# Robot vacuum mop

## Who needs it and why
- Homes with hard floors and rugs, owned by people who want one machine to sweep, vacuum and wash.
- Our brand sells online only. Machines come back because they smear dirty water, clog with hair or arrive broken.

## What it must do
- Rinse its mop while it drives, with at least 150 ml of clean water on board and the dirty water kept apart.
- Wash to within 10 mm of a wall on one side.
- Carry the wet mop at least 10 mm above the floor on rugs.
- Give 18 kPa of sealed suction and travel at 0.25 m/s.
- Run 60 minutes at its full 75 W on a 14.4 V battery.
- Cross 18 mm door sills.
- Let the owner take out the main brush, mop and dirty-water tank without tools.

## Limits
- No taller than 105 mm; passes a 400 mm gap; no more than 5.5 kg.
- Survives an 80 cm drop in its carton; allow 50 g at the product.
- Meets household safety standard IEC 60335-1.

## Dock (already fixed)
- Charging: two contacts at the rear, 56.5 mm above the floor, 38 to 74 mm each side of the centreline; 21 to 24 V, 2 A.
- Water: fill and drain at the rear, 32 mm up, 12.5 mm each side of the centreline.
- Dust: drawn out from below, 38.5 mm left of the centreline and 285 mm ahead of the water ports.

## Business
- 200,000 a year.
- Factory cost up to €110 without the dock.
- The maker moulds and assembles small appliances. Its moulds have side slides but no collapsing cores, and nobody on the line fits or adjusts parts.

## Design

## What the floor asks
I plan for 5 kg, or 49 N. On a rug, rolling takes about a tenth of that, 5 N. A wet mop pressed down with 7 N drags with about 4 N. The mop is raised on rugs, but I size the drive for both together, 9 N, and extra when the nose climbs a sill. The other hard case is the courier's drop: at 50 g the 0.42 kg battery pushes on its hatch with 0.42 × 9.81 × 50 = 206 N.

## A mop that can be rinsed on the move
Spinning pads lie flat on the floor, so nothing can reach their dirty side while they work. A roller can be rinsed, but one 22 mm high touches the floor only along a narrow strip. I choose an endless microfibre belt round two rollers 42 mm apart. It is also 22 mm high, yet lays a flat run 42 mm long and 248 mm wide on the floor.

Sixteen nozzles wet the belt. A scraper then presses the water out into a trough, and an air pump sucks the trough empty into the waste tank. A 20 mm gearmotor turns the front roller at 310 rpm, so the belt runs at 0.26 m/s. Its rated 0.15 N m gives 0.15/0.008 = 19 N at the roller, against 4 N of floor drag plus the scraper's.

## Reaching the wall from a round body
The mop sits behind the wheels, where the body is only 159 mm wide each side against 175.5 mm at its widest. A fixed mop would miss at least 16 mm along a wall. So the mop slides 45 mm to the right on two 6 mm ground rods, driven by a rack and a small gearmotor. The belt's end then lies at 170 mm.

The slide needs about 6 N with the belt down, and its motor is rated for 15 N. The rack pushes through a spring that starts to yield at about 7 N (0.29 N/mm × 24 mm), so a chair leg can push the mop back in by 20 mm.

## Off the rug, and afloat on the floor
An M4 lead screw lifts the mop by 12 mm. Mop and springs weigh on it with at most about 11 N, against 20 N rated. The thread climbs at only 3.6 degrees, so it holds the mop up without current. Once the belt is down, the nut runs on 3 mm and lets the hood float, so that uneven floors do not load the screw.

## Fitting it all under 105 mm
A lidar turret on the roof would end at 93 + 22 = 115 mm. I sink the lidar into a slot at the rear, where it sees behind and to the sides, and a camera looks ahead. The slot is also the handle.

Eight 18650 cells give 14.4 V × 7 Ah = 101 Wh. Laid in one layer they take 148 mm of the 205 mm between the wheel wells, and leave no room for two 70 mm tanks. Stacked in rows of three, two and three they are 56 mm wide and 51 mm high. They stand between the clean and waste tanks, centred 22 mm behind the axle. The main board lies above them, under a shield, with curbs on the deck to keep spills out.

## A short way for the dust
The dust bin sits in front, straight above the main brush, with the blower beside it. Behind the wheels it would need a long duct and the mop's room. The dock's suction point lies under the bin, so a sprung flap in the bin's floor opens there.

The brush roller is held at one end only. Hair can then be pulled off its free end, and the roller slides 12 mm off its shaft and drops out. Two ball bearings in a glass-filled nylon case carry the overhang.

## Wheels and sills
Each wheel has a 370-size brushed motor and three spur stages, 56:1 together. The wheel turns at 82 rpm, or 0.3 m/s on a 35 mm radius, with the motor at 4,600 rpm. The need is 4.5 N × 0.035 m = 0.16 N m a wheel, against 0.25 N m rated and 0.8 N m peak. Brushless hub motors would run quieter, but the cost aim rules them out. The main brush uses the same motor size and the same brass pinion.

The bumper's lower edge is 21 mm up. Behind it a 30 degree ramp and skids lift the nose. The wheels hang on sprung arms that follow the floor down: each spring pulls 0.53 N/mm × 37 mm = 20 N, which puts 20 × 31/55 = 11 N on the tyre.

## What 200,000 a year decides
At this number nearly every shaped piece is moulded:
- **PC-ABS** for chassis and shell, with walls of 2 to 3 mm.
- **Clear ABS** for tanks and bin, so the owner sees how full the bin and the waste tank are.
- **Glass-filled nylon** for gear cases, which must hold their centres.
- **Acetal and nylon** for gears, paired so that unlike plastics run together.

Slides, windows in the wall or the parting line free the barbs, since there are no collapsing cores. The shell sits on one round seat and one slot, and its other four seats have play, so shrinkage needs no fitting. Foam and rubber seals are cut on steel-rule dies, the belt's sole plates are stamped from stainless steel, and springs are coiled. Motors, pumps, blower, lidar, sensors, bearings and battery are bought.

## Leads and hoses
Leads run under the deck to plugs along the boards' edges. The mop's leads and hoses hang in loops, so they follow both slide and lift. Only the key board's lead and the contacts' leads go to the shell, with enough loop to lift it.

## Building and cleaning it
The mop unit goes into the chassis from below, then the wheel modules, the brush module and the bottom cover that holds them. Sensors, pumps, clean tank, blower and boards follow from above. The shell closes the body; bumper, bin, battery and waste tank come last. Four screws hold the battery hatch, so in the drop the battery puts 52 N on each.

The owner unclips the brush guard, pulls the waste tank down, and presses a tab that frees the mop cassette.

## Check against the brief
- **Water:** met. The clean tank holds 65 × 64 × 46 mm, about 185 ml against 150. The waste tank holds about 175 ml, so a level probe must stop the mop in time.
- **Wall:** met by the sizes only close to the wall: with the body touching, the cassette's end holds the belt about 6 mm off, so the body may stand off by 10 − 6 = 4 mm. If the side laser can't hold that, the slide must reach further. The margin between the 6 N that the slide needs and the spring's 7 N is thin, so full reach on a rough floor is to be tested; more preload is the remedy.
- **Rugs:** met. The belt is the mop's lowest point, 12 mm up against 10.
- **Suction:** the blower is rated at 20 kPa; leaks are to be tested.
- **Speed:** met, 0.3 m/s against 0.25.
- **Running time:** met, 101/75 h = 80 minutes against 60. Blower (50 W) and heater (25 W) use up the 75 W alone, so the controller must share power between them and the motors.
- **Sills:** to be tested; grip on a wet sill is the doubt. The push up the ramp must be worked out against the grip of tyres pressed down with 11 N each; stronger wheel springs would raise it.
- **No tools:** met for brush, mop and waste tank. The side brushes need a screwdriver.
- **Size:** met: 95 mm high of 105 allowed, 351 mm wide, and 366 mm over the side brushes' sweep, for a 400 mm gap.
- **Mass:** 5 kg by estimate; to be weighed.
- **Carton drop and IEC 60335-1:** to be tested. Hanging on its lift in the drop, the raised mop, about 0.6 kg, would pull on the small lift motor with some 300 N, 15 times the rated 20 N, and break the lift. So the lift travels run down, while a pad in the carton holds the mop up at its upper stop. The nut then stands free in its cage, and the pad takes the 300 N. Neither carton nor pad is in the model yet. A fall on the right side would pull the mop out with the same force against the slide motor's 15 N, so the carton must also block it there. An 8 A fuse, a protected battery and a thermal fuse in the heater serve the standard.
- **Dock:** met: contacts 56.5 mm up and 38 to 74 mm out, ports 32 mm up and 12.5 mm out, dust opening 38.5 mm left and 285 mm ahead of them. The charger is planned for 21 to 24 V, 2 A.
- **Cost:** not costed; that must be done, against €110, before release. Brushed motors, the shared pinion, clips and die-cut seals serve it.

Two more weak spots remain. The mop's 7 N is an estimate and may be light for dried stains. The mass lies close behind the axle, so hard braking can lift the caster. The controller therefore brakes at no more than 1 m/s², which stops the robot from 0.3 m/s within 0.3²/(2 × 1) = 0.045 m. With the centre of mass about 50 mm up and the mop raised, the caster then stays down if that centre lies at least 50 × 1/9.81 = 5 mm behind the axle. While the robot washes, the floor bears the belt with 7 N, 97 mm behind the axle, and so takes load off the caster. The centre must then lie at least (7 × 97 + 5 × 1 × 50)/49 = 19 mm behind the axle, or the caster can still lift. Where it lies is to be measured when the robot is weighed; if too far forward, weight must move back.

design.py (build123d, millimetres) builds the pieces and their assembly, and ends with product, the parts list, where each made piece names the folder of its shop programs. Its other words: bodies: what moves as one, the first standing still; joins: how the copies of a body hold; joints: a tree, each at 0 in the pose drawn; stops: copies that meet at the end of a range; couples: gears, screws, belts and cables; followers: pushed along until they touch; rolls: how it runs on the floor; springs: their two ends; cables: drawn only; order: each copy with the way it comes from, and how far; show: about six seconds of the product at work; along: threaded on before the wire is fixed; bends: pressed aside as the other moves; limbs: a latch, tab or flap that bends as part of its piece; yearly: how many are made in a year; spec: the ratings, loads, sizes and flows of such a product; drives: what moves each axis; tools: tool points with their payload. Part 1 of 4:

FILE: design.py
import functools
import math

from build123d import *

# x is the robot's right, y its front; the origin lies on the floor under the disc.

# Mouldings and screws
DRAFT, WALL, SHELL, SKIN, RIB = 0.5, 2, 2.5, 3, 1.5  # the tray, the rear wall and the rear panel take the knocks, and are the thickest
PILOT, CLEAR, BOSS = 2.3, 3.2, 6.5  # for ST2.9 thread-forming screws
SMALL_PILOT, SMALL_CLEAR, SMALL_BOSS = 1.7, 2.4, 5  # for ST2.2
COVE, SMALL_COVE, ROOT = 1.2, 0.9, 0.5  # inside radii between thick walls, between thin ones, and at the roots of ribs and bosses
LEAN, LAND, GATE_WELL = 4, 0.8, 0.6  # the lean of an edge at which the mould's halves shut, the least land of a tapering edge, and the depth of the pocket for a gate's stub

# Body: a slightly square rear half and a round front half
half_width, tail, corner_r, corner_at = 175.5, 174, 140, 28
floor_z, rim_z, crease_z, deck_z, top_z, height = 12, 42, 77, 86, 93, 95
under_deck, floor_top, panel_z, lid_z = deck_z - SHELL, floor_z + SKIN, top_z - SKIN, top_z - SHELL
nose_y, nose_r, nose_flat, shoulder_y, rib_angles = 10, 169, 170, -1, (2, 16, 66)  # the wall behind the bumper
seam_y, seam_gap, lid_y, lid_r, panel_corner = 12, 0.3, 9, 159.5, 170
disc_r, mic_r, mic_angles, key_x = 42, 30, (30, 150, 270), 14
slot_y, slot_z, slot_r = -112, 69, 9  # the lidar's slot
liner_gate = (38, -140)
band_x, band_z, band_depth, contact_x, contact_arc, contact_w, contact_t = 80, (52, 61), 1.1, 38, 10, 6.5, 0.46
grille_y, grille_z, grille_slats, grille_bevel = (-34, -8), (45, 75), 9, 2.4
badge_y, badge_z, badge_h = (-54, -98), 59, 20
dock_x, dock_y, port_x, port_z = 38, -164, 12.5, 32
tail_ribs, panel_ribs = (85, 102), ((62, 82, 102, 124), (-102, -60, -40, -20, 2))
shell_screws, well_z = [(s * x, y) for x, y in ((137, -27), (85, -138), (36, 151)) for s in (-1, 1)], 52
seat_d, seat_play, shell_clear = 7.1, 0.9, 3.6  # seats of the shell's bosses; their screw holes are ISO 273 coarse
panel_hooks = [(s * x, y) for x, y in ((150, -45), (132, -85)) for s in (-1, 1)]
panel_screws = [(s * x, y) for x, y in ((26, -131), (90, -125)) for s in (-1, 1)]  # ahead of the lidar's field of view
disc_hooks, hook_w, hook_t, barb = [(-39.5, 0), (39.5, 0)], 8, 1.2, 0.5
magnets, lid_pegs = [(-126, 76), (126, 76), (0, 150)], [(-120, 26), (120, 26)]

# Ramps and skids lift the nose, and then the tail, over a 20 mm sill
ramp_slope, ramp_y, ramp_r, tail_ramp_z = math.tan(math.radians(30)), -60, 212, 17.5  # the nose's ramp is a cone that leaves the belly at this radius
skid_x, tail_skid_x, skid_z, skid_w = 15, 30, 4, 2.4

# Bumper
bumper_y, bumper_z, bumper_top, bumper_end, lip_r, bumper_travel, bumper_sway = 11, 21, 92, 4.5, 162, 4, 1.8
brow_angles = (34, 44)  # from the nose; between these the raised brow blends into the shoulder
trim_x, window_x, window_z, window_y, funnel_x, funnel_z = 100, 37, (52, 74), 180, 42, (30, 79)
tab_z, tab_posts, tab_post_d, tab_half = deck_z + 0.2, [(-55, 150), (55, 150), (-146, 44), (146, 44)], 6, 8.5
bumper_spring_x, bumper_spring_z, bumper_seat_y, switch_angle, switch_r, switch_z = 34, 30, 179, 35, 162, 34
lever_pivot, lever_swing = (-4, 3.2), 16  # of the bumper's switches
laser_y, laser_z = 24, 60

# Wheels: module, pinion teeth and wheel teeth of each stage
wheel_stages, SHIFT = [(0.5, 12, 48), (0.6, 12, 44), (0.8, 12, 46)], 0.3
first_at, second_at, arm = (sum(m * (a + b) / 2 for m, a, b in wheel_stages[:k]) for k in (1, 2, 3))
axle_y, wheel_r, tyre_x, tyre_w, hub_r, treads, wheel_drop = 20, 35, 115.5, 19, 28, 18, 35
pivot_y, case_x, case_h, case_r, barrel_r, journal_r, trunnion_d = axle_y + arm, 126.5, 15.5, 22, 15.5, 13.9, 8
case_screws, motor_holes = [(11.5, 0), (-33, 17), (-33, -17)], 17
gear_pin_d, pin_floor = 2.5, 0.65  # each pin lies between two blind holes
pinion_bore, pinion_flat, pinion_w = 2.34, 0.87, 3.6  # on a 370 motor's 2.3 mm flatted shaft
lug_r, lug_lean, lug_w, spring_x, anchor = 32, 12, 8, case_x + case_h - 2, (-1, 67)
lug_y, lug_z = pivot_y + lug_r * math.sin(math.radians(lug_lean)), wheel_r + lug_r * math.cos(math.radians(lug_lean))
partition_x, well_x, arm_stop_z, wheel_well_top = 102.3, 145, wheel_r + case_r, 75.5
caster_y, caster_trail, caster_r, caster_ceiling, stem_top, fork_skirt_z = -143, 7, 9, 24, 33.3, 17

# Brushes
brush_stages, brush_slope, twist = [(0.5, 12, 56), (0.8, 20, 30)], 25, 60
brush_mid, brush_reach = (sum(m * (a + b) / 2 for m, a, b in brush_stages[k:]) for k in (1, 0))
brush_y, brush_r, brush_x, brush_len, scroll_r, scroll_z, brush_case_h = 66, 18, (-89, 72.5), 142, 20, 7, 12
runner_z = 0.6  # the module's weight bends the vanes by this much, until the guard's runners ride on the floor
core_start, shaft_end = -4.5, -16.5  # from the gear case's face; the roller slides 12 off its shaft and drops out
float_y, float_z, float_range, float_arms = brush_y + 41, 32, (-2.5, 7.5), (-61.5, 28.5)
brush_screws, guard_z, guard_hooks, guard_lug, guard_arm, guard_ramps, guard_ramp = [(0, 25), (25.5, -8)], 2.5, (-38, 38), 23.2, 20, (-80, 14), 7
throat_x, throat_y, throat_top = (-84, -44), (brush_y + 7, brush_y + 19.6), 58
neck_y = brush_y + 8.4  # the throat's rear face at its seal; it slopes along the arc of the float
side_x, side_y, side_cup_z, side_reach, side_angles, side_hub_z, tuft_z = 108, 112, 19, 75, (71, 25), 4.5, 7

# Wells, bin and blower
roof_z, roof_top, brush_well_y, brush_well_step, chute_well = 53, 55.5, (36, 122.5), (91.5, 91.5), (-54, -23, 99.5, 134)
cover_z, cover_y, wing_y, cover_screws = floor_z - 3, float_y - 6, 80, [(0, 135), *((s * x, y) for x, y in ((97.5, 95.5), (127, 97.5)) for s in (-1, 1))]
bin_x, bin_y, bin_z, bin_corners = (-91, 24), (48, 138), (57, 88.3), (10, 10, 10, 25)  # the one large corner keys the bin
bin_rim, bin_hinges, bin_hinge_at, bin_clip_x, filter_y, filter_z, filter_tip = bin_z[1] - 1, (-65, 5), (bin_y[0] - 2.4, 88.2), -26, (58, 124), (62, 85.5), -36
port_box, chimney_top, chute_box, flap_hinge, flap_swing = (throat_x[0] - 3, throat_x[1] + 3, brush_y + 5.5, brush_y + 26), 72, (-48, -29, 104, 124), (130, 54.3), 70
blower_at, blower_d, blower_z, housing_box, spout_y = (60, 91), 60, (56.75, 80.75), (26, 94, 57, 125), (67, 87)
housing_corners, spout_z = (3, 4, 33, 3), (blower_z[0] + 3, blower_z[0] + 22)
housing_ears, ear_z, housing_top = [(50, 130), (80, 52)], 63, lid_z - GATE_WELL

# Mop, drawn raised
mop_y, belt_y, roller_gap, roller_d, belt_t, belt_x, mop_lift, mop_slide = -80, -76.5, 42, 15.9, 3, (-123, 125), 12, 45
mop_float, mop_give = 3, 20  # the lift nut runs on this far once the belt is down; a knock pushes the mop in this far against a spring
mop_stroke = mop_lift + mop_float
roller_z, roller_ys = mop_lift + belt_t + roller_d / 2, (belt_y + roller_gap / 2, belt_y - roller_gap / 2)
bay_y, bay_z, bay_top, bay_slot, knee_z = (-121, -39), 64, 66.5, (-60, 88, -93.5, -66.5), 46.9
hood_x, hood_half, hood_z, hood_top, hood_lugs, lug_hole_z = (-126, 128), 39.3, 16, 39, (-49, -99), 44.5
nozzle_y, nozzles, nozzle_pitch, cover_peg_x, elbow_x = -71.5, 16, 15, 100, 70
waste_y, trough_floor, scraper_barbs, scraper_barb_z = -112.9, 17.3, (-100, -10, 105), 24
pipe_d, pipe_wall, pipe_z, pipe_bend, pipe_end, pipe_angle = 5, 0.5, (trough_floor + 1.1, 47), 8, 10, 45
mop_module, mop_teeth, idler_teeth, mop_slope = 0.8, 14, 32, 128
mop_step = mop_module * (mop_teeth + idler_teeth) / 2
idler_at, belt_motor_at = ((roller_ys[0] + k * mop_step * math.cos(math.radians(mop_slope)), roller_z + k * mop_step * math.sin(math.radians(mop_slope))) for k in (1, 2))
prong_y, prong_catch, prong_tip, button_at, button_x, button_stop, button_travel = -89.5, -134, -139, (-98.5, 22.5), -138, -143.7, 3
plate_x, finger_ys, bail_at, bail_half, bail_drop, bail_d, bail_bend, bail_end = belt_x[1] + 0.5, (-56, -104), (128.7, 32.5), 19, 15, 1.5, 2, 4.5
staple_ys = [belt_y + s * (bail_half + bail_bend + bail_end / 2) for s in (-1, 1)]
carriage_x, carriage_z, sleeve_top, rod_d, rod_z, rod_ys, guide_x = 55, 48, 66, 6, 56, (-62, -98), 34
screw_tip_z, cage_top, nut_z, lift_motor_z, lift_pitch, encoder_len, float_spring_x = 36.6, 56.3, 54.8, 59, 0.7, 6, 20
slide_teeth, slide_x, slide_z, rack_y, rack_lugs = 14, 38, bay_top + 5, -70.5, (9 - carriage_x, -14)
holder_xs = (-carriage_x - 10, carriage_x + mop_slide + 10)
sole_t, sole_at, sole_half, sole_flange, sole_len, sole_pegs = 0.76, 7.9, 12.4, 7, belt_x[1] - belt_x[0] - 7, 61.25
sole_hole, sole_play = 3, 0.8  # one peg lies in a round hole, the other in a slot that leaves it this much each way
slide_base_t, slide_base_box, slide_base_flange = 1.52, (-72, 116, -103, -40), 15

# Battery and tanks lie side by side, just behind the axle
battery_well, waste_well, waste_r, clean_box = (-28.5, 28.5, -37, 33.5), (31, 101.8, -37, 33.5), 10, (-101.3, -31.4, -36, 33)
hatch_screws, battery_plug_at, middle_y = [(s * 31.3, y) for y in (-35.8, 32.3) for s in (-1, 1)], (-12, -27), sum(waste_well[2:]) / 2
tank_top, tank_ear, waste_z, rinse_at, rinse_d, ELBOW = 63, (-70, 39.5), (9.5, 11.5, 61), (79, 10), 32, 6.5
port_y, clean_port, waste_port = -27, (-92, -72, -56, -42), (44.5, 60, 75.5, 91)  # pump, refill, vent, level; level, vacuum, drain, inlet
hose_z = tank_top + WALL + ELBOW
water_pump_at, heater_at, air_pump_at, heater_z = (-120, -63), (-89, -97), (40.5, -141), 77

# Boards and sensors
board_box, board_z, board_t, board_holes = (-90, 90, -17, 42), 70, 1.6, [(s * 51, y) for y in (3, 36) for s in (-1, 1)]
power_box, power_z, power_holes = (-62, 22, -65, -37), 70.6, [(-58.5, -61.5), (-58.5, -40.5), (18.5, -61.5)]
key_board_r, key_board_z, key_board_t, touch_pad, key_holes, key_hole_d = 36, 88, 1, (10, 5), [(-18, -15), (18, -15), (0, 28)], 10
sockets = {"left wheel": (-84, 30, 90), "left side brush": (-84, 16, 90), "left sensors": (-84, 2, 90), "camera": (-74, 28, 90),
           "right wheel": (84, 30, 90), "right side brush": (84, 16, 90), "right sensors": (84, 2, 90), "keys": (74, 32, 90),
           "blower": (74, 9, 90), "main brush": (74, -6, 90), "water pump": (-76, -11, 0), "heater": (-64, -11, 0), "speaker": (-52, -11, 0),
           "lidar": (-42, -11, 0), "belt": (-31, -11, 0), "air pump": (-21, -11, 0), "lift": (-8, -11, 0), "supply": (12.5, -11, 0),
           "power control": (32, -11, 0), "slide": (47.5, -11, 0), "wet sensors": (61, -11, 0)}
power_sockets = {"pack": (-14.5, -43.5, 0), "pack sensor": (-30.5, -41.5, 0), "output": (8.5, -43.5, 0), "control": (3, -60.5, 180), "charge": (-49, -59, 0)}
lidar_y, lidar_z, lidar_posts, camera_y, camera_z, camera_posts = -146, 46, [(-25, -155), (25, -155)], 158, 56, 20
cliffs = [(-70, 133.5, 202), (70, 133.5, -22), (-157, -20, 90), (157, -20, 90)]
reflexes = [(-131.5, 72, arm_stop_z + SHELL, 90), (131.5, 72, arm_stop_z + SHELL, 90), (-2, -99, bay_top, 0), (-guide_x, -98, bay_top, 0)]  # wheel drop; mop in, mop up
speaker_at, carpet_at, laser_x, wheel_lead_at, brush_lead_at = (-54, -143), (-116, -29), 157, (92, 45.5), (68, 45.5)
grommets, grommet_d = [(-wheel_lead_at[0], wheel_lead_at[1]), wheel_lead_at, brush_lead_at], 15  # a six-way plug passes each hole
spreader_t, thermal_t, shield_top = 1.9, 0.5, 80.6
board_seat = board_z - thermal_t - spreader_t
EAR, PEG = 6, 2  # sensors and pumps stand on a wall, on a peg this thick and high, and are screwed through an ear this high


def polar(r, angle, x=0, y=0):
    return x + r * math.cos(math.radians(angle)), y + r * math.sin(math.radians(angle))


def rect(x0, x1, y0, y1, r=0):
    with BuildSketch() as s:
        with Locations(((x0 + x1) / 2, (y0 + y1) / 2)):
            RectangleRounded(abs(x1 - x0), abs(y1 - y0), r) if r else Rectangle(abs(x1 - x0), abs(y1 - y0))
    return s.sketch


def circle(x, y, d):
    with BuildSketch() as s:
        with Locations((x, y)):
            Circle(d / 2)
    return s.sketch


def polygon(*corners):
    with BuildSketch() as s:
        with BuildLine():
            Polyline(*corners, close=True)
        make_face()
    return s.sketch


def hull(*circles):
    """The outline round circles (x, y, r), given anticlockwise."""
    normals = [math.degrees(math.atan2(b[1] - a[1], b[0] - a[0]) - math.acos((a[2] - b[2]) / math.dist(a[:2], b[:2]))) for a, b in zip(circles, circles[1:] + circles[:1])]
    with BuildSketch() as s:
        with BuildLine():
            for k, (x, y, r) in enumerate(circles):
                u, v, w = circles[(k + 1) % len(circles)]
                CenterArc((x, y), r, normals[k - 1], (normals[k] - normals[k - 1]) % 360)
                Line(polar(r, normals[k], x, y), polar(w, normals[k], u, v))
        make_face()
    return s.sketch


def flatted(d, flat, both=False):
    """A shaft's section with one or two flats, this far from its centre."""
    with BuildSketch() as s:
        Circle(d / 2)
        add(rect(-d, d, -flat if both else -d, flat), mode=Mode.INTERSECT)
    return s.sketch


def teeth(module, count, shift=0, gap=False):
    """20 degree involute teeth with backlash; a tooth, or a gap, lies on the x axis."""
    angle, pitch = math.radians(20), module * count / 2
    base, tip, root = pitch * math.cos(angle), pitch + module * (1 + shift), pitch - module * (1.25 - shift)
    involute = lambda a: math.tan(a) - a
    half = lambda r: math.degrees((math.pi / 2 + 2 * shift * math.tan(angle) - 0.09) / count + involute(angle) - involute(math.acos(min(base / r, 1))))
    foot, step, edges = base if base > root + 0.05 else root, 360 / count, []
    for k in range(count):
        at = (k + gap / 2) * step
        for side in (-1, 1):
            edges.append(Edge.make_three_point_arc(*(polar(r, at + side * half(r)) for r in (foot, (foot + tip) / 2, tip))))
            if foot > root:
                edges.append(Edge.make_line(polar(root, at + side * half(foot)), polar(foot, at + side * half(foot))))
        edges.append(Edge.make_line(polar(tip, at - half(tip)), polar(tip, at + half(tip))))
        edges.append(Edge.make_line(polar(root, at + half(foot)), polar(root, at + step - half(foot))))
    return Face(Wire(edges))


def pad(sketch, z0, z1, draft=DRAFT):
    """The sketch, full size at z0, extruded to z1 and narrowing by the draft."""
    face = Pos(0, 0, z0) * sketch.faces()[0]
    with BuildPart() as p:
        extrude(face if face.normal_at().Z * (z1 - z0) > 0 else -face, amount=abs(z1 - z0), taper=draft)
    return p.part


def plate(sketch, z0, z1):
    return pad(sketch, z0, z1, 0)


def block(x0, x1, y0, y1, z0, z1, r=0, draft=DRAFT):
    return pad(rect(x0, x1, y0, y1, r), z0, z1, draft)


def box(x0, x1, y0, y1, z0, z1, r=0):
    return plate(rect(x0, x1, y0, y1, r), z0, z1)


def turned(*profile):
    """The (r, z) profile revolved about z."""
    with BuildPart() as p:
        revolve(Plane.XZ * polygon(*profile).face(), Axis.Z)
    return p.part


def post(x, y, d, z0, z1, draft=DRAFT):
    return Pos(x, y) * turned((0, z0), (d / 2, z0), (d / 2 - abs(z1 - z0) * math.tan(math.radians(draft)), z1), (0, z1))


def rod(x, y, d, z0, z1):
    return plate(circle(x, y, d), z0, z1)


def pilot(x, y, d, z0, z1):
    """A hole from z0 to z1 with a lead-in at its mouth."""
    way = math.copysign(0.3, z1 - z0)
    return Pos(x, y) * turned((0, z0), (d / 2 + 0.3, z0), (d / 2, z0 + way), (d / 2, z1), (0, z1))


def screw_hole(x, y, d, z0, z1):
    """The tapered core hole of a thread-forming screw."""
    way, taper = math.copysign(0.3, z1 - z0), abs(z1 - z0) * 0.01
    return Pos(x, y) * turned((0, z0), (d / 2 + 0.3, z0), (d / 2 + 0.04, z0 + way), (d / 2 + 0.04 - taper, z1), (0, z1))


def press_hole(x, y, d, z0, z1):
    """The seat of a knurled or grooved pin of diameter d: from its mouth at z0 it narrows to 0.05 under."""
    way = math.copysign(1, z1 - z0)
    return Pos(x, y) * turned((0, z0), (d / 2 + 0.3, z0), (d / 2 + 0.025, z0 + 0.3 * way), (d / 2 - 0.025, z0 + 5.6 * way), (d / 2 - 0.025, z1), (0, z1))


def across(sketch, x0, x1, draft=0):
    """A (y, z) sketch extruded along x."""
    return Plane.YZ * pad(sketch, x0, x1, draft)


def ahead(sketch, y0, y1, draft=0):
    """An (x, z) sketch extruded along y."""
    return Plane.XZ * pad(sketch, -y0, -y1, draft)


def join(*solids):
    add(list(solids))


def cut(*solids):
    add(list(solids), mode=Mode.SUBTRACT)


def common(first, *others):
    with BuildPart() as p:
        add(first)
        for other in others:
            add(other, mode=Mode.INTERSECT)
    return p.part


def less(first, *others):
    with BuildPart() as p:
        add(first)
        cut(*others)
    return p.part


def inside_corners(part, z=None):
    """The edges at which two faces of a part meet in a sharp inside corner: all, or those that lie level at z."""
    beside = {}
    for face in part.faces():
        for edge in face.edges():
            beside.setdefault(edge, []).append(face)

    def sharp(edge):
        a, b = (beside[edge][k].normal_at(edge @ 0.5) for k in (0, -1))
        return a.get_angle(b) > 55 and all(part.is_inside(edge @ 0.5 + (a - b) * step) for step in (-0.05, 0.05))
    return (part.edges() if z is None else level_edges(part, z)).filter_by(sharp)


def level_edges(part, z):
    return part.edges().filter_by(lambda edge: all(abs((edge @ k).Z - z) < 0.01 for k in (0, 0.5, 1)))


def coved(solid, z, r):
    """The solid with the edges round its face at z rounded."""
    with BuildPart() as p:
        add(solid)
        fillet(level_edges(p.part, z), r)
    return p.part


def footed(solid, z, r=COVE):
    """The solid with a cove round its foot, which is sunk in a wall up, or down, to the level z."""
    size = solid.bounding_box()
    with BuildPart() as p:
        join(solid, box(*grown((size.min.X, size.max.X, size.min.Y, size.max.Y), r + 0.1), z, min(size.min.Z, size.max.Z, key=lambda end: abs(end - z))))
        fillet(inside_corners(p.part, z), r)
    return p.part


def mirrored(solid, plane=Plane.YZ):
    with BuildPart() as p:
        mirror(solid, plane)
    return p.part


def pair(solid):
    return solid, mirrored(solid)


def facing(origin, z_dir, x_dir=None):
    return Plane(origin, x_dir=x_dir, z_dir=z_dir).location


def outward(side, x, y, z):
    """A place whose z points out of that side of the robot and whose y points up."""
    return facing((side * x, y, z), (side, 0, 0), (0, side, 0))


def grown(bounds, by):
    return bounds[0] - by, bounds[1] + by, bounds[2] - by, bounds[3] + by


def cornered(bounds, radii, inset=0):
    """A rectangle whose corners, anticlockwise from the rear left, have these radii."""
    x0, x1, y0, y1 = bounds
    return hull(*((x - u * r, y - v * r, r - inset) for (x, y, u, v), r in zip(((x0, y0, -1, -1), (x1, y0, 1, -1), (x1, y1, 1, 1), (x0, y1, -1, 1)), radii)))


def blend_centre(reach):
    """How far beyond the middle lies the centre of the long arc that runs through reach into both corner arcs."""
    return (2 * corner_at ** 2 - (reach - corner_r) ** 2) / (2 * (reach - corner_r - corner_at))


def rear_plan(inset):
    side, end = blend_centre(half_width), blend_centre(tail)
    a, b = (math.degrees(math.atan2(corner_at, corner_at + d)) for d in (side, end))
    with BuildSketch() as s:
        with BuildLine():
            CenterArc((side, 0), half_width + side - inset, 180 - a, 2 * a)
            CenterArc((-corner_at, -corner_at), corner_r - inset, 180 + a, 90 - a - b)
            CenterArc((0, end), tail + end - inset, 270 - b, 2 * b)
            CenterArc((corner_at, -corner_at), corner_r - inset, 270 + b, 90 - a - b)
            CenterArc((-side, 0), half_width + side - inset, -a, 2 * a)
            Line(polar(half_width + side - inset, a, -side), polar(half_width + side - inset, 180 - a, side))
        make_face()
    return s.sketch


@functools.cache
def rear_body(*levels):
    """The rear half, lofted through (z, inset) levels."""
    with BuildPart() as p:
        loft([Pos(0, 0, z) * rear_plan(inset).face() for z, inset in levels], ruled=True)
    return p.part


def nose_body(*levels, y=nose_y):
    """A round body through (z, radius) levels."""
    return Pos(0, y) * Rot(0, 0, -90) * turned((0, levels[0][0]), *((r, z) for z, r in levels), (0, levels[-1][0]))


def side_wall(inset):
    """All within the upright part of the rear wall, this far under its skin."""
    return rear_body((rim_z, inset), (crease_z, inset + 0.4))


def skirt(inset):
    """All within the leaning lower wall, this far under its skin."""
    return rear_body((floor_z, inset + 4), (rim_z, inset))


def cap_skin(inset):
    """All within the nearly upright face of the mop's end cap, this far under it."""
    return rear_body((floor_z, inset + 1), (rim_z, inset + 0.3))


def behind_seam(inset=0, back=-200):
    """The plan behind the seam, with the slanted corners that the bumper's ends stand in."""
    right = [(200, back), (200, shoulder_y - inset), (panel_corner - inset / 2, shoulder_y - inset), (lid_r - inset / 2, seam_y - inset)]
    return polygon(*right, *((-x, y) for x, y in right[::-1]))


def lidar_slot(grow=0):
    y, z, r = slot_y - slot_r, slot_z + slot_r, slot_r + grow
    return across(hull((y, z, r), (y + 0.3, 100, r), (-200, 100, r), (-200, z, r)), -190, 190)


def badge_shape(grow=0):
    r = badge_h / 2
    return across(hull((badge_y[0] - r, badge_z, r + grow), (badge_y[1] + r, badge_z, r + grow)), -110, -190, DRAFT)


def contact_place(side):
    centre = blend_centre(tail)
    r = tail + centre - band_depth - 0.15 + contact_t
    angle = -90 + side * math.degrees(math.asin(contact_x / r))
    return facing((*polar(r, angle, 0, centre), sum(band_z) / 2), (*polar(-1, angle), 0), (*polar(1, angle + side * 90), 0))


def hook(x, y, root_z):
    """A catch that hangs through the deck and grips under it; its barb looks outward."""
    s, catch = math.copysign(1, x), under_deck - 0.05
    section = polygon((x - s * (hook_t + 0.1), root_z), (x + s * 0.08, root_z), (x, catch), (x + s * (barb + 0.1), catch), (x + s * (barb + 0.09), catch - 0.5), (x - s * 0.2, catch - 2.4), (x - s * hook_t, catch - 2.4))
    return common(ahead(section, y - hook_w, y + hook_w), block(x - 5, x + 5, y - hook_w / 2, y + hook_w / 2, root_z, catch - 3))


def hook_hole(x, y):
    s = math.copysign(1, x)
    return box(x + s * 0.1, x - s * 2.6, y - hook_w / 2 - 0.2, y + hook_w / 2 + 0.2, under_deck - 1, deck_z + 1)


def under_ramps(lift=0):
    """All that lies under the ramps of nose and tail, or under faces this much above them."""
    run, top = lambda z: ramp_r + (z - floor_z - lift) / ramp_slope, tail_ramp_z + lift
    return [Pos(0, ramp_y) * turned((run(0), 0), (run(rim_z), rim_z), (run(rim_z), 0)),
            across(polygon((bay_y[0] + 0.5, top + 0.5 * ramp_slope), (bay_y[0] + 0.5, 0), (bay_y[0] - top / ramp_slope, 0)), -190, 190)]


def skid(x, front, back):
    """A runner under the belly, which it leaves at these two ends."""
    run = (floor_z - skid_z) / ramp_slope
    profile = polygon((front, floor_z), (front - run, skid_z), (back + run / 2, skid_z), (back, floor_z))
    return common(across(profile, x - skid_w, x + skid_w), block(x - skid_w / 2, x + skid_w / 2, -200, 200, floor_z, 0))


def switch_place(side):
    return Pos(0, nose_y) * Rot(0, 0, -side * switch_angle) * Pos(0, switch_r, switch_z)


def shell_seats():
    """A round seat and a slot opposite it locate the shell; the other four seats leave it free to shrink."""
    datum, (x, y), *others = shell_screws
    slot = hull(*((x + s * seat_play / 2, y, seat_d / 2) for s in (1, -1)))
    return [plate(seat, well_z, well_z + 2) for seat in (circle(*datum, seat_d), slot, *(circle(*at, seat_d + seat_play) for at in others))]


def ear_bosses():
    """(x, y, z of the wall) of each boss on the chassis that takes the ear of a sensor or pump."""
    return [*((*polar(13, a, x, y), floor_top) for x, y, a in cliffs), *((*polar(8, a, x, y), z) for x, y, z, a in reflexes),
            (speaker_at[0] - 19, speaker_at[1] + 6, floor_top), (water_pump_at[0] - 11.5, water_pump_at[1], bay_top),
            (heater_at[0], heater_at[1] + 10.5, bay_top), (air_pump_at[0] - 6, air_pump_at[1] - 11.5, floor_top), (battery_plug_at[0] - 13, battery_plug_at[1], bay_top)]


def pegs():
    """(x, y, z of the wall) of the pegs that keep these units from turning about their screws; a cliff sensor's nose does so in its slot."""
    return [*((x, y, z) for x, y, z, _ in reflexes), (*speaker_at, floor_top), (*water_pump_at, bay_top), (heater_at[0] + 9, heater_at[1], bay_top), (air_pump_at[0] + 10, air_pump_at[1], floor_top),
            (battery_plug_at[0] + 8, battery_plug_at[1], bay_top), (laser_x, laser_y, laser_z - 8), *(tuple(switch_place(s).position) for s in (-1, 1))]


def switch_ears():
    return [tuple((switch_place(s) * Pos(-10, -2)).position) for s in (-1, 1)]


def floated(y, z, angle):
    """Where a point of the brush module lies when it has floated up by this angle."""
    return polar(math.dist((y, z), (float_y, float_z)), math.degrees(math.atan2(z - float_z, y - float_y)) - angle, float_y, float_z)


def brush_well(grow, z0, z1):
    """It is narrower in front, between the side brush motors."""
    (back, front), (step_x, step_y) = brush_well_y, brush_well_step
    return [block(*grown(bounds, grow), z0, z1, 1.5 + grow / 5) for bounds in ((-partition_x, partition_x, back, step_y), (-step_x, step_x, back + 10, front))]


def sleeve_plan(grow=0):
    """The opening that the bin drops into."""
    return cornered((bin_x[0] - 0.2, bin_x[1] + 1, bin_y[0] - 1, bin_y[1] + 1), [r + 1 for r in bin_corners], -grow)


def clip_pocket(grow, z0, z1):
    return block(*grown((bin_clip_x - 8.5, bin_clip_x + 8.5, bin_y[1] - 0.5 + grow, bin_y[1] + 5), grow), z0, z1, 0.5)


def arch_flares():
    return [across(polygon((y - w, rim_z), (y - w, rim_z - 20), (y + w * reach, rim_z)), -190, -100) for y, w, reach in ((bay_y[1], -1, 5.5), (bay_y[0], 1, 4))]


def hose_opening():
    return common(block(holder_xs[1] + 6, 190, bay_y[0] + 0.2, bay_y[1] - 0.2, bay_top + 1, rim_z + 1), block(holder_xs[1] + 6.1, 200, -200, 0, bay_top + 1, rim_z, draft=LEAN))


def bay_ends(more=0):
    """All within the leaning ends of the mop's bay, above the tray's rim."""
    return rear_body((rim_z - 1, 7.5 + more), (bay_top + 1, 9.4 + more))


def sleeve_reach():
    """All on the near side of the leaning ends of the bin's sleeve."""
    return block(-200, bin_x[1] - 11, 0, 200, deck_z + 1, bin_z[0], draft=LEAN)


def grille_frame():
    """The bevel round a grille; it lies square to the wall."""
    centre, half_y, half_z = blend_centre(half_width), (grille_y[1] - grille_y[0]) / 2, (grille_z[1] - grille_z[0]) / 2
    on_wall = Pos(-centre, 0, sum(grille_z) / 2) * Rot(0, 0, math.degrees(math.asin(sum(grille_y) / 2 / (half_width + centre))))
    with BuildPart() as p:
        loft([on_wall * (Plane.YZ.offset(half_width + centre - depth) * rect(*grown((-half_y, half_y, -half_z, half_z), more), 1.5 + more).face()) for depth, more in ((2.4, -0.5), (0, grille_bevel))])
    return p.part


def shell_openings():
    """The openings in the top shell's wall."""
    grille = unit([across(rect(*grille_y, *grille_z, 1.5), 180, 165, DRAFT), grille_frame()])
    return {"-Y": [ahead(rect(s * (contact_x - 2.8), s * (contact_x + 0.3), band_z[0] + 1, band_z[1] - 1), -160, -180) for s in (-1, 1)], "+Y": [ahead(rect(-13, 13, 57, 71, 3), 180, 160, DRAFT)],
            "-X": [mirrored(grille)], "+X": [grille, across(rect(laser_y - 4, laser_y + 4, laser_z - 8, laser_z + 8, 2), 180, 160, DRAFT)]}


def well_walls(root):
    """The outsides of the bay and the wells on a sheet of floor, with a cove in every corner between them."""
    beyond_partition = block(partition_x - 0.5, 200, -200, 200, root, top_z)
    with BuildPart() as p:
        join(box(-180, 180, bay_y[0], 180, root, floor_top), common(under_ramps(3.45)[1], box(-180, 180, -200, 0, root, rim_z)), *brush_well(SHELL, root, roof_top),
             across(polygon((bay_y[1] + SHELL, root), (bay_y[1] + 2, bay_top), (-104.6, bay_top), (bay_y[0] - 2.15, 47.7), (bay_y[0] - SHELL, root)), -180, 180))
        join(*pair(common(block(0, case_x + 3, axle_y - 41.5, axle_y + 41.5, root, wheel_well_top, 3), beyond_partition)))
        join(*pair(common(block(0, well_x + SHELL, axle_y - 27.5, pivot_y + 19, root, arm_stop_z + SHELL, 5.5), beyond_partition)))
        join(block(battery_well[0] - SHELL, waste_well[1] + SHELL, bay_y[1] + 0.3, waste_well[3] + SHELL, root, bay_top, 1),
             *pair(block(well_x + 1, well_x + 6.3, pivot_y - 7, pivot_y + 7, root, rim_z - 0.4, 1)))
        fillet(inside_corners(p.part), COVE)
    return p.part


def make_chassis():
    with BuildPart() as p:
        # Tray
        join(common(rear_body((floor_z, 5.2), (floor_z + 1.5, 3.8), (rim_z, 0)), block(-200, 200, -200, shoulder_y, rim_z, floor_z)),
             common(nose_body((floor_z, nose_r - 2.5), (floor_z + 1.5, nose_r - 1.4), (rim_z, nose_r)), block(-200, 200, -20, nose_flat, rim_z, floor_z)))
        cut(less(common(rear_body((floor_top, 6.6), (rim_z + 0.5, 2.95)), block(-200, 200, -200, shoulder_y - SHELL, rim_z + 1, floor_top)), under_ramps(3.45)[1]),
            less(common(nose_body((floor_top, nose_r - 4.3), (rim_z + 0.5, nose_r - SKIN)), block(-200, 200, -20, nose_flat - SKIN, rim_z + 1, floor_top)), under_ramps(3.45)[0]))
        fillet(inside_corners(p.part).filter_by(lambda edge: abs(edge.center().Y - shoulder_y) > 1), SKIN / 2)
        # Wells for the mop, wheels, brushes, battery, waste tank, dock chute and caster
        root = floor_z + 1
        within_rear = common(unit([rear_body((root, 5.5), (rim_z, 1.2)), bay_ends()]), box(-200, 200, -200, shoulder_y - 10, 0, top_z))
        within_nose = common(nose_body((root, 166.5), (rim_z - 1, 167.5), (rim_z, 167.5), (rim_z, 166.2), (deck_z, 165.7)), box(-200, 200, bay_y[1] + 10, brush_well_y[1] + 10, 0, top_z))
        join(common(well_walls(root), unit([within_rear, within_nose])))
        join(*pair(common(footed(post(side_x, side_y, 34, root, side_cup_z + SHELL), floor_top), nose_body((root, 166), (25, 166.5)))),
             footed(post(0, caster_y, 44, root, caster_ceiling + SHELL), floor_top, ROOT), footed(post(0, caster_y, 11, caster_ceiling, stem_top - 0.3), caster_ceiling + SHELL))
        join(common(footed(block(-dock_x - SHELL, dock_x + SHELL, -180, dock_y + SHELL, root, rim_z), floor_top), rear_body((root, 5.5), (rim_z + 1, 1.2))))
        bay = across(polygon((bay_y[1], 5), (bay_y[1] - 0.55, bay_z), (-103.5, bay_z), (bay_y[0] + 0.4, knee_z), (bay_y[0], 5)), -190, 190)
        cut(coved(coved(bay, bay_z, COVE), knee_z, SHELL), hose_opening(), box(*bay_slot, bay_z - 1, bay_top + 1, 3))
        for bounds, roof, r in (((case_x + 0.5, axle_y - 39, axle_y + 39), wheel_well_top - SHELL, 2), ((well_x, axle_y - 25, pivot_y + 16.5), arm_stop_z, 3)):
            cut(*pair(coved(block(partition_x + WALL, *bounds, 11, roof, r), roof, COVE)))
        cut(coved(unit(brush_well(0, 11, roof_z)), roof_z, SMALL_COVE), coved(block(*battery_well, 11, bay_z, 2), bay_z, COVE), coved(block(*waste_well, 11, bay_z, waste_r), bay_z, COVE),
            *pair(coved(post(side_x, side_y, 29, 11, side_cup_z), side_cup_z, COVE)), coved(post(0, caster_y, 39, 11, caster_ceiling), caster_ceiling, COVE))
        join(footed(block(chute_well[0] - SHELL, chute_well[1] + SHELL, chute_well[2] - SHELL, brush_well_y[1] + 1, roof_z + 1, floor_z, 3), roof_z, SMALL_COVE),
             footed(block(*grown((*chute_well[:2], brush_well_y[1] + 3, chute_well[3]), SHELL), root, roof_top, 2), floor_top))
        cut(block(*chute_well, 11, roof_top + 1, 2), box(waste_well[0] - 1.2, waste_well[0] + 1, middle_y - 11, middle_y + 11, 11, floor_z + 2.9))  # the notch takes the waste tank's barbs
        # Flared corners of the arch round the mop's end cap
        join(*(common(less(skirt(0.05), skirt(SHELL)), flare) for flare in arch_flares()))
        # Dock face: a recess with a block for the two water ports, and a skid under it
        cut(block(-dock_x, dock_x, -190, dock_y, 11, rim_z - SHELL))
        join(common(block(-26, 26, -180, dock_y + 1, rim_z - 1, floor_z + 5, 2), rear_body((floor_z + 5, 4.3), (rim_z - 1, 2))),
             block(-12, 12, -169.2, dock_y + 0.5, floor_z + 6, floor_z - 4, 2.5))
        cut(block(-23.5, 23.5, -168, dock_y + 4, rim_z + 1, caster_ceiling + SHELL, 1), block(-23.5, 23.5, -168, dock_y - 1.4, rim_z + 1, floor_z + 7.5, 1),
            block(-10, 10, -167.4, dock_y - 1.3, floor_z - 5, floor_z + 5, 0.5))
        cut(*(ahead(circle(s * port_x, port_z, d), -180, y) for s in (-1, 1) for d, y in ((8, -166), (14, -169.6))))
        # Bearings of the wheel arms and brush float, their stops, and the spring anchors
        swing = math.radians(wheel_drop - lug_lean)
        stop_y = pivot_y - (case_r + SHELL) * math.tan(swing) - lug_w / 2 / math.cos(swing)
        cut(*pair(across(hull((pivot_y, wheel_r, journal_r + 0.15), (pivot_y, 0, journal_r + 0.5)), partition_x - 2, partition_x + 4)),
            *pair(common(across(hull((pivot_y, wheel_r, trunnion_d / 2 + 0.15), (pivot_y, 0, trunnion_d / 2 + 0.5)), well_x - 2, well_x + 5), block(0, well_x + 4, 0, 150, 11, 50))),
            *pair(box(spring_x - 3, spring_x + 3, stop_y, lug_y + 5, arm_stop_z - 1, arm_stop_z + 4)))
        notch = block(spring_x - 3, spring_x + 3, anchor[0] - 0.8, anchor[0] + 0.92, anchor[1] + 4.5, anchor[1] - 0.5)
        join(*pair(less(block(spring_x - 1.5, spring_x + 1.5, anchor[0] - 4, anchor[0] + 4.4, arm_stop_z + 1, anchor[1] + 4, 0.6), notch)))
        for x, s in zip(float_arms, (-1, 1)):
            join(block(x + s * 1.8, x + s * 4.6, float_y - 6, brush_well_y[1] + 1, roof_z + 1, float_z - 6))
            fillet(p.edges(Select.NEW).filter_by_position(Axis.Z, float_z, roof_top), ROOT)
            cut(across(hull((float_y, float_z, 2.65), (float_y, 10, 2.9)), x + s, x + s * 6))
        join(block(8, 10, brush_y - 8, brush_y + 6, roof_z + 1, floated(brush_y, brush_r, float_range[1])[1] + scroll_r + WALL))
        # Ribs along the nose wall, and across the tail
        join(*(rib for x in tail_ribs for rib in pair(common(block(x - 0.95, x + 0.95, -180, bay_y[0] - 1, root, rim_z - 2), rear_body((root, 5.5), (rim_z, 1.2))))))
        gusset = common(ahead(polygon((159.5, root), (170, root), (170, rim_z - 1), (165, rim_z - 1)), -2, 2), block(150, 175, -0.85, 0.85, root, rim_z))
        join(*(rib for a in rib_angles for rib in pair(common(Pos(0, nose_y) * Rot(0, 0, a) * gusset, nose_body((root, nose_r - 3), (rim_z, nose_r - 1.2))))))
        # Pads under the bin, the slide motor's back stop, and the pegs that carry the bumper's springs and stop a low knock
        motor_end = rack_y + 28.1 + encoder_len
        join(box(slide_x - 4, slide_x + 0.5, motor_end, motor_end + 1.2, bay_top - 1, bay_top + 3), *(box(x - 6, x + 6, y - 1, y + 1, roof_top - 1, bin_z[0]) for x in (-70, 8) for y in (54, 112)),
             *pair(ahead(circle(bumper_spring_x, bumper_spring_z, 5), nose_flat - 1, bumper_seat_y - bumper_travel, DRAFT)))
        # Screw wells, bosses and locating pegs
        tall = [*((x, y, lidar_z) for x, y in lidar_posts), *((s * camera_posts, camera_y, camera_z) for s in (-1, 1)), (laser_x, laser_y + 12, laser_z - 8)]
        large = [(*tank_ear, roof_top, tank_top), (*housing_ears[0], floor_top, ear_z), (*housing_ears[1], roof_top, ear_z)]
        small = [*((x, y, z, z + EAR) for x, y, z in ear_bosses()), *((x, y, roof_top, board_seat) for x, y in board_holes[2:]), *((slide_x + s * 11, -57, bay_top, bay_top + EAR) for s in (-1, 1)),
                 *((x, y, bay_top, power_z) for x, y in power_holes), *((x, y, floor_top, z) for x, y, z in switch_ears())]
        join(*(footed(post(x, y, 11.6, root, well_z + 1.5), floor_top, ROOT) for x, y in shell_screws), *(post(x, y, 7.5, root, z) for x, y, z in tall),
             *(post(x, y, BOSS, a - 1, b) for x, y, a, b in large), *(post(x, y, BOSS, root, floor_z + 10) for x, y in cover_screws), *(post(x, y, SMALL_BOSS, a - 1, b) for x, y, a, b in small),
             *(post(x, y, SMALL_BOSS, root, floor_z + 9) for x, y in hatch_screws), post(*carpet_at, 14, root, floor_top + 3), post(power_holes[2][0], power_holes[1][1], 3, bay_top - 1, power_z),
             rod(*board_holes[1], SMALL_BOSS, waste_z[2] + 0.5, board_seat), *(post(x, y, 4.5, root, z) for x, y, z in pegs()[-3:]), *(rod(x, y, PEG, z - 1, z + PEG) for x, y, z in pegs()))
        cut(*(post(x, y, 7.6, 11, well_z - WALL) for x, y in shell_screws), *shell_seats(),
            *(post(x, y, 4, 11, z - 11) for x, y, z in tall), *(screw_hole(x, y, PILOT, b, b - 8.5) for x, y, a, b in large), *(screw_hole(x, y, SMALL_PILOT, floor_z, floor_z + 7.5) for x, y in hatch_screws),
            *(screw_hole(x, y, PILOT, floor_z, floor_z + 11) for x, y in cover_screws), *(screw_hole(x, y, SMALL_PILOT, b, max(a - 0.9, b - 9)) for x, y, a, b in small),
            screw_hole(*board_holes[1], SMALL_PILOT, board_seat, waste_z[2] + 1.5))
        cut(*(rod(x, y, shell_clear, well_z - 3, well_z + 1) for x, y in shell_screws), *(screw_hole(x, y, SMALL_PILOT, z, z - 9) for x, y, z in tall),
            *(rod(x, y, CLEAR, bay_z - 1, bay_top + 1) for x in holder_xs for y in rod_ys), post(0, caster_y, 7.3, caster_ceiling - 1, stem_top + 1),
            *(rod(s * side_x, side_y + y, d, side_cup_z - 1, side_cup_z + 4) for s in (-1, 1) for y, d in ((0, 7.2), (-motor_holes / 2, CLEAR), (motor_holes / 2, CLEAR))))
        # Openings for air, leads, sensors, the bumper switches' levers and sound
        cut(box(*port_box, roof_z - 1, roof_top + 1, 2), *(rod(x, y, grommet_d, roof_z - 1, roof_top + 1) for x, y in grommets), rod(*battery_plug_at, 11, bay_z - 1, bay_top + 1),
            *(Pos(x, y) * Rot(0, 0, a) * box(-7, 7, -2.5, 2.5, 11, floor_top + 1, 1) for x, y, a in cliffs), post(*carpet_at, 10.05, floor_top + 4, 11),
            *(rod(x, port_y, 6.1, bay_z - 1, bay_top + 1) for x in waste_port), *(switch_place(s) * block(-6, 11, 3.3, 9, 9, 0) for s in (-1, 1)),
            *(box(speaker_at[0] + k * 4.5 + 1.25, speaker_at[0] + k * 4.5 + 3.25, speaker_at[1] - 7, speaker_at[1] + 7, 11, floor_top + 1) for k in range(-2, 2)))
        # Ramps, and the skids that carry a sill's edge on under the caster
        cut(*under_ramps())
        join(*pair(skid(tail_skid_x, bay_y[0] - (tail_ramp_z - floor_z) / ramp_slope, dock_y + 1)))
    return p.part


def make_top_shell():
    with BuildPart() as p:
        join(common(rear_body((rim_z, 0), (crease_z, 0.4), (panel_z, 4.9)), pad(behind_seam(), rim_z, panel_z)))
        cut(lidar_slot())
        sill = across(polygon((-200, slot_z - 3), (slot_y - 13, slot_z - 3), (slot_y - 5, slot_z + 1), (-200, slot_z + 1)), -190, 190)
        cut(less(sill, rear_body((slot_z - 3.5, -0.3), (slot_z + 1.5, 4.5))))
        join(common(nose_body((rim_z, nose_r), (74, nose_r - 0.6), (deck_z, nose_r - 6.5)), block(-200, 200, -20, nose_flat, rim_z, deck_z + 1)))
        rear_room, under_slot = rear_body((rim_z - 1, SKIN), (crease_z - 0.3, SKIN + 0.4), (under_deck, 5.6)), slot_z - SHELL
        cut(coved(less(common(rear_room, pad(behind_seam(SHELL, slot_y - slot_r), rim_z - 1, deck_z)), lidar_slot(SHELL)), under_deck, COVE),
            coved(common(rear_room, box(-200, 200, -200, slot_y, 0, under_slot)), under_slot, COVE),
            coved(common(nose_body((rim_z - 1, nose_r - SHELL), (73.5, nose_r - 3.1), (under_deck, nose_r - 8)), block(-200, 200, -20, nose_flat - SHELL, rim_z - 1, deck_z)), under_deck, COVE))
        # The deck lies below the rim that carries the rear panel
        cut(common(rear_body((deck_z, 7.2), (top_z, 7.1)), pad(behind_seam(WALL, slot_y + SHELL + 0.3), top_z, deck_z)), post(0, 0, 2 * disc_r + 2, top_z, deck_z))
        fillet(inside_corners(p.part, deck_z), SMALL_COVE)
        # Rear band, contact slots, grilles, badge seat, and sight holes of the camera and side laser
        gate_notch = box(-190, -110, sum(badge_y) / 2 - 1.5, sum(badge_y) / 2 + 1.5, badge_z, badge_z + badge_h / 2 + GATE_WELL)  # for the stub of the badge's gate
        cut(less(ahead(rect(-band_x, band_x, *band_z, 2), -178, -140, DRAFT), side_wall(band_depth)), less(unit([badge_shape(0.15), gate_notch]), side_wall(0.8)))
        cut(*(opening for side in shell_openings().values() for opening in side))
        # Sleeve round the bin, with a pocket for its clip, and opening for the blower's housing
        join(common(pad(sleeve_plan(2.2), under_deck + 1, bin_z[0] + 1), sleeve_reach()), clip_pocket(WALL, under_deck + 1, 73))
        fillet(inside_corners(p.part, under_deck).filter_by_position(Axis.Y, bin_y[0] - 10, bin_y[1] + 10), COVE)
        cut(pad(sleeve_plan(), deck_z + 1, bin_z[0]), clip_pocket(0, deck_z + 1, 75), box(0, housing_box[1] + 1, housing_box[2] - 1, housing_box[3] + 1, under_deck - 1, deck_z + 1, 2))
        # Curbs keep spills out of the holes under the disc, and out of the slot that the lift motor runs in
        motor_slot = (-8, mop_slide + 8, mop_y - 7, mop_y + 13)
        curbs = less(post(0, 0, 83.6, deck_z - 1, panel_z - 0.5), post(0, 0, 81.2, panel_z, deck_z - 1)), block(*grown(motor_slot, 1.3), deck_z - 1, panel_z - 0.3, 4)
        join(*(footed(curb, deck_z, ROOT) for curb in curbs))
        cut(block(*motor_slot, under_deck - 1, panel_z, 2.7))
        # Bosses
        roofs = [(x, y, under_deck if y > slot_y else under_slot) for x, y in shell_screws]
        join(*(footed(post(x, y, 7.2, z + 1, well_z), z, ROOT) for x, y, z in roofs), *(footed(post(x, y, 6, under_deck + 1, under_deck - 6), under_deck, ROOT) for x, y in tab_posts),
             *(rod(x, y, tab_post_d, deck_z - 1, tab_z + WALL + 0.2) for x, y in tab_posts),
             *(rod(x, y, 9, under_deck + 1, under_deck - 2) for x, y in magnets),
             *(boss for x, y in key_holes for boss in (rod(x, y, SMALL_BOSS, deck_z - 1, key_board_z), rod(x, y, SMALL_BOSS, under_deck + 1, under_deck - 2.5))))
        cut(*(post(x, y, 3.8, deck_z + 1, well_z + 12) for x, y in shell_screws if y > slot_y), *(screw_hole(x, y, PILOT, tab_z + WALL + 0.2, under_deck - 7) for x, y in tab_posts),
            *(rod(x, y, 6.05, deck_z - 3, deck_z + 1) for x, y in magnets), *(rod(x, y, CLEAR, slot_z - 4, slot_z + 1) for x, y in panel_screws),
            *(screw_hole(x, y, SMALL_PILOT, key_board_z, under_deck - 1.5) for x, y in key_holes), *(rod(x, y, 4.3, under_deck - 1, deck_z + 1) for x, y in lid_pegs))
        cut(*(screw_hole(x, y, PILOT, well_z, well_z + (10 if y > slot_y else 14.5)) for x, y in shell_screws), *(hook_hole(x, y) for x, y in panel_hooks + disc_hooks),
            rod(0, 0, key_hole_d, under_deck - 1, deck_z + 1), rod(0, lidar_y, 38, slot_z - 4, slot_z + 1))
        cut(post(*liner_gate, 7, slot_z, slot_z - GATE_WELL, 30))  # this pocket takes the stub of the liner's gate
    return p.part

def make_rear_panel():
    with BuildPart() as p:
        join(common(rear_body((panel_z, 5), (top_z - 0.6, 5.2), (top_z, 5.8)), plate(behind_seam(), panel_z, top_z)))
        cut(rod(0, 0, 2 * (disc_r + seam_gap), panel_z - 1, top_z + 1))
        # A grid of ribs stands on the deck
        (xs, ys), half = panel_ribs, RIB / 2
        join(*(rib for x in xs for rib in pair(block(x - half, x + half, ys[0] - half, ys[-1] + half, panel_z + 1, deck_z))),
             *(block(-xs[-1], xs[-1], y - half, y + half, panel_z + 1, deck_z) for y in ys[:2]), *(rib for y in ys[2:] for rib in pair(block(xs[0], xs[-1], y - half, y + half, panel_z + 1, deck_z))),
             *(hook(x, y, panel_z + 0.5) for x, y in panel_hooks))
        # Four screwed posts carry the robot when it is picked up by the lidar's slot
        join(*(post(x, y, 6, panel_z + 1, slot_z) for x, y in panel_screws))
        cut(*(screw_hole(x, y, PILOT, slot_z, panel_z - 1) for x, y in panel_screws))
    return p.part


def make_lid():
    with BuildPart() as p:
        join(common(nose_body((lid_z, lid_r), (top_z - 0.6, lid_r - 0.1), (top_z, lid_r - 0.7), y=lid_y), box(-200, 200, seam_y + 2 * seam_gap, 200, lid_z, top_z)))
        cut(rod(0, 0, 2 * (disc_r + seam_gap), lid_z - 1, top_z + 1))
        join(*(post(x, y, 9, lid_z + 1, deck_z) for x, y in magnets), *(post(x, y, 4.1, lid_z + 1, under_deck) for x, y in lid_pegs),
             *pair(box(104, 105.2, 20, 115, lid_z - 2.5, lid_z + 1)))
        cut(*(rod(x, y, 6.05, deck_z, deck_z + 3) for x, y in magnets), *(rod(x, y, 4, deck_z, lid_z) for x, y in magnets))
        cut(box(-3, 3, disc_r, disc_r + seam_gap + GATE_WELL, lid_z - 1, lid_z + 1.2))  # this notch clears the stub of the disc's gate
    return p.part


def make_disc():
    with BuildPart() as p:
        join(turned((0, height), (disc_r - 0.1, height), (disc_r, panel_z), (disc_hooks[1][0] + 0.1, panel_z), (disc_hooks[1][0], deck_z), (38.1, deck_z), (38, top_z), (0, top_z)))
        fillet(p.edges().sort_by(Axis.Z)[-1], 1.2)
        fillet(inside_corners(p.part, top_z), SMALL_COVE)
        cut(*(rod(*polar(mic_r, a), 1.3, top_z - 1, height + 1) for a in mic_angles), *(block(x - 2, x + 2, y - 5.2, y + 5.2, deck_z - 1, panel_z) for x, y in disc_hooks))
        join(*(hook(x, y, panel_z + 0.5) for x, y in disc_hooks))
    return p.part


def make_lidar_liner():
    with BuildPart() as p:
        join(common(less(lidar_slot(), lidar_slot(-1.6)), rear_body((slot_z, 3.3), (crease_z, 3.6), (panel_z, 8))))
        join(*pair(post(108, -127, 3, slot_z + 0.5, panel_z)), *(post(x, y, 9.2, slot_z + 0.5, panel_z) for x, y in panel_screws))  # sleeves darken the panel's posts
        cut(rod(0, lidar_y, 37, slot_z - 1, slot_z + 3), *(post(x, y, 6.8, panel_z + 1, slot_z - 1) for x, y in panel_screws))
    return p.part


def make_badge():
    with BuildPart() as p:
        join(common(badge_shape(), less(side_wall(-0.5), side_wall(0.8))))
    return p.part


def make_right_grille():
    pitch = (grille_z[1] - grille_z[0] - 3) / grille_slats
    with BuildPart() as p:
        join(common(across(rect(*grown((*grille_y, *grille_z), 1.8), 2), 165, 180, DRAFT), less(side_wall(SKIN + 0.05), side_wall(4.5))),
             common(across(rect(*grown((*grille_y, *grille_z), -0.3), 1.5), 165, 180, DRAFT), less(side_wall(1.7), side_wall(3.5))))
        cut(*(across(rect(grille_y[0] + 2.5, grille_y[1] - 2.5, z - 0.7, z + 0.7), 180, 165, DRAFT) for z in (grille_z[0] + 1.5 + (k + 0.5) * pitch for k in range(grille_slats))))
    return p.part


def make_left_grille():
    return mirrored(make_right_grille())


contact_r, contact_bend, contact_flat, contact_tab = tail + blend_centre(tail) - band_depth - 0.15, 0.5, 2, 5


def make_charging_contact():
    t, r = contact_t, contact_bend
    with BuildPart() as p:
        with BuildSketch(Plane.XZ):
            with BuildLine():
                for k in (0, t):
                    Line((-r - k, r + t + contact_tab), (-r - k, r + t))
                    CenterArc((0, r + t), r + k, 180, 90)
                    Line((0, t - k), (contact_flat, t - k))
                    CenterArc((contact_flat, contact_r + t), contact_r + k, 270, contact_arc)
                Line((-r, r + t + contact_tab), (-r - t, r + t + contact_tab))
                Line(*(polar(contact_r + k, 270 + contact_arc, contact_flat, contact_r + t) for k in (0, t)))
            make_face()
        extrude(amount=contact_w / 2, both=True)
    return p.part


def bumper_reach():
    """All that lies ahead of the bumper's slanted ends."""
    ends = [(200, bumper_end), (panel_corner, bumper_end), (lid_r - 4, bumper_end + 18)]
    return pad(polygon(*((-x, y) for x, y in ends), *ends[::-1], (200, 200), (-200, 200)), bumper_z - 1, top_z)


def bumper_openings():
    """The camera's funnel and window, and the side laser's opening"""
    return {"+Y": [camera_funnel(0), ahead(rect(-window_x + 0.3, window_x - 0.3, window_z[0] + 0.3, window_z[1] - 0.3, 1.5), 190, 170, DRAFT)],
            "+X": [across(rect(laser_y - 5, laser_y + 8, laser_z - 9, laser_z + 9, 2), 180, 165, DRAFT)]}


def make_bumper():
    r, ring = half_width, lambda *profile: Pos(0, bumper_y) * Rot(0, 0, -90) * turned(*profile)
    with BuildPart() as p:
        ends = [polar(reach, 90 - a, 0, bumper_y) for reach, a in ((250, 0), *zip((r + 0.5, r - 9.5), brow_angles))]
        join(nose_body((bumper_z, r - 1), (bumper_z + 2, r), (76, r - 0.6), (bumper_top - 2, 170), (bumper_top, 168), y=bumper_y),
             common(nose_body((76, r - 0.6), (84, r - 0.7), (bumper_top - 0.5, 172.5), y=bumper_y), pad(polygon(*ends[::-1], *((-x, y) for x, y in ends[1:])), 75, top_z, 3)))
        cut(coved(nose_body((bumper_z - 1, r - 2.15), (75.8, r - 2.8), (bumper_top - 2.2, 167.7), (bumper_top - WALL, lip_r), (top_z, lip_r + 0.05), y=bumper_y), bumper_top - 2.2, COVE),
            common(coved(nose_body((75.8, r - 2.8), (83.8, r - 2.9), (tab_z, 171.9), y=bumper_y), tab_z, COVE), block(-trim_x + 5, trim_x - 5, 100, 200, 75, top_z, draft=15)))
        add(bumper_reach(), mode=Mode.INTERSECT)
        # Sunk seat of the trim, and the tabs that carry the bumper
        (front_x, front_y), (side_post_x, side_post_y) = tab_posts[1::2]
        root = ring((lip_r - 0.1, tab_z), (169.5, tab_z), (169.6, bumper_top - 2.5), (168, bumper_top - 1), (lip_r - 0.04, bumper_top - 1))
        join(common(root, block(-trim_x - 2.2, trim_x + 2.2, 100, 200, top_z, deck_z)), *pair(common(root, block(100, 200, side_post_y - 7, side_post_y + 11, top_z, deck_z))))
        cut(common(coved(nose_body((tab_z + WALL, 168.2), (top_z, 168.3), y=bumper_y), tab_z + WALL, ROOT), block(-trim_x, trim_x, 100, 200, top_z, deck_z)))
        inner = nose_body((tab_z, 164), (tab_z + WALL, 164), y=bumper_y)
        join(*pair(common(inner, box(front_x - tab_half, front_x + tab_half, front_y - 6, 180, tab_z, tab_z + WALL, 2))),
             *pair(common(inner, box(side_post_x - tab_half, 180, side_post_y - 6.5, side_post_y + 10.5, tab_z, tab_z + WALL, 2))))
        # The front posts run in slots; the outer holes are wide, so a knock from the side swings it about its nose
        for x, y in tab_posts:
            aside, along = (tab_post_d / 2 + more for more in ((0.15, 0.4) if y == front_y else (bumper_sway, 0)))
            cut(box(x - aside, x + aside, y - along, y + bumper_travel + along, tab_z - 1, tab_z + WALL + 0.1, tab_post_d / 2))
        seat = ahead(rect(bumper_spring_x - 6, bumper_spring_x + 6, bumper_spring_z - 6.5, bumper_spring_z + 4.5, 2), 186, bumper_seat_y, DRAFT)
        join(*pair(common(seat, nose_body((bumper_z + 2, r - 1), (84, r - 1.6), y=bumper_y))))
        # Funnel of the camera window, and the side laser's opening
        join(common(camera_funnel(WALL), nose_body((bumper_z + 2, r - 1), (84, r - 1.6), y=bumper_y)))
        cut(*(opening for side in bumper_openings().values() for opening in side))
    return p.part


def camera_funnel(wall):
    with BuildPart() as p:
        loft([Plane.XZ.offset(-y + wall) * rect(*grown((-x, x, *z), wall * 1.2), 2 + wall).face() for x, z, y in ((window_x, window_z, window_y), (funnel_x, funnel_z, bumper_y + half_width + 0.5))])
    return p.part


def make_front_trim():
    z = tab_z + WALL
    with BuildPart() as p:
        join(Pos(0, bumper_y) * Rot(0, 0, -90) * turned((lip_r + 0.3, z), (166.8, z), (166.7, z + 1.8), (166, z + 2.5), (lip_r + 1.1, z + 2.5), (lip_r + 0.4, z + 1.8)))
        add(box(-trim_x + 0.4, trim_x - 0.4, 100, 200, z, top_z), mode=Mode.INTERSECT)
    return p.part


def make_camera_window():
    with BuildPart() as p:
        join(box(-window_x - 2, window_x + 2, -13, 13, 0, 1.5, 3))
    return p.part
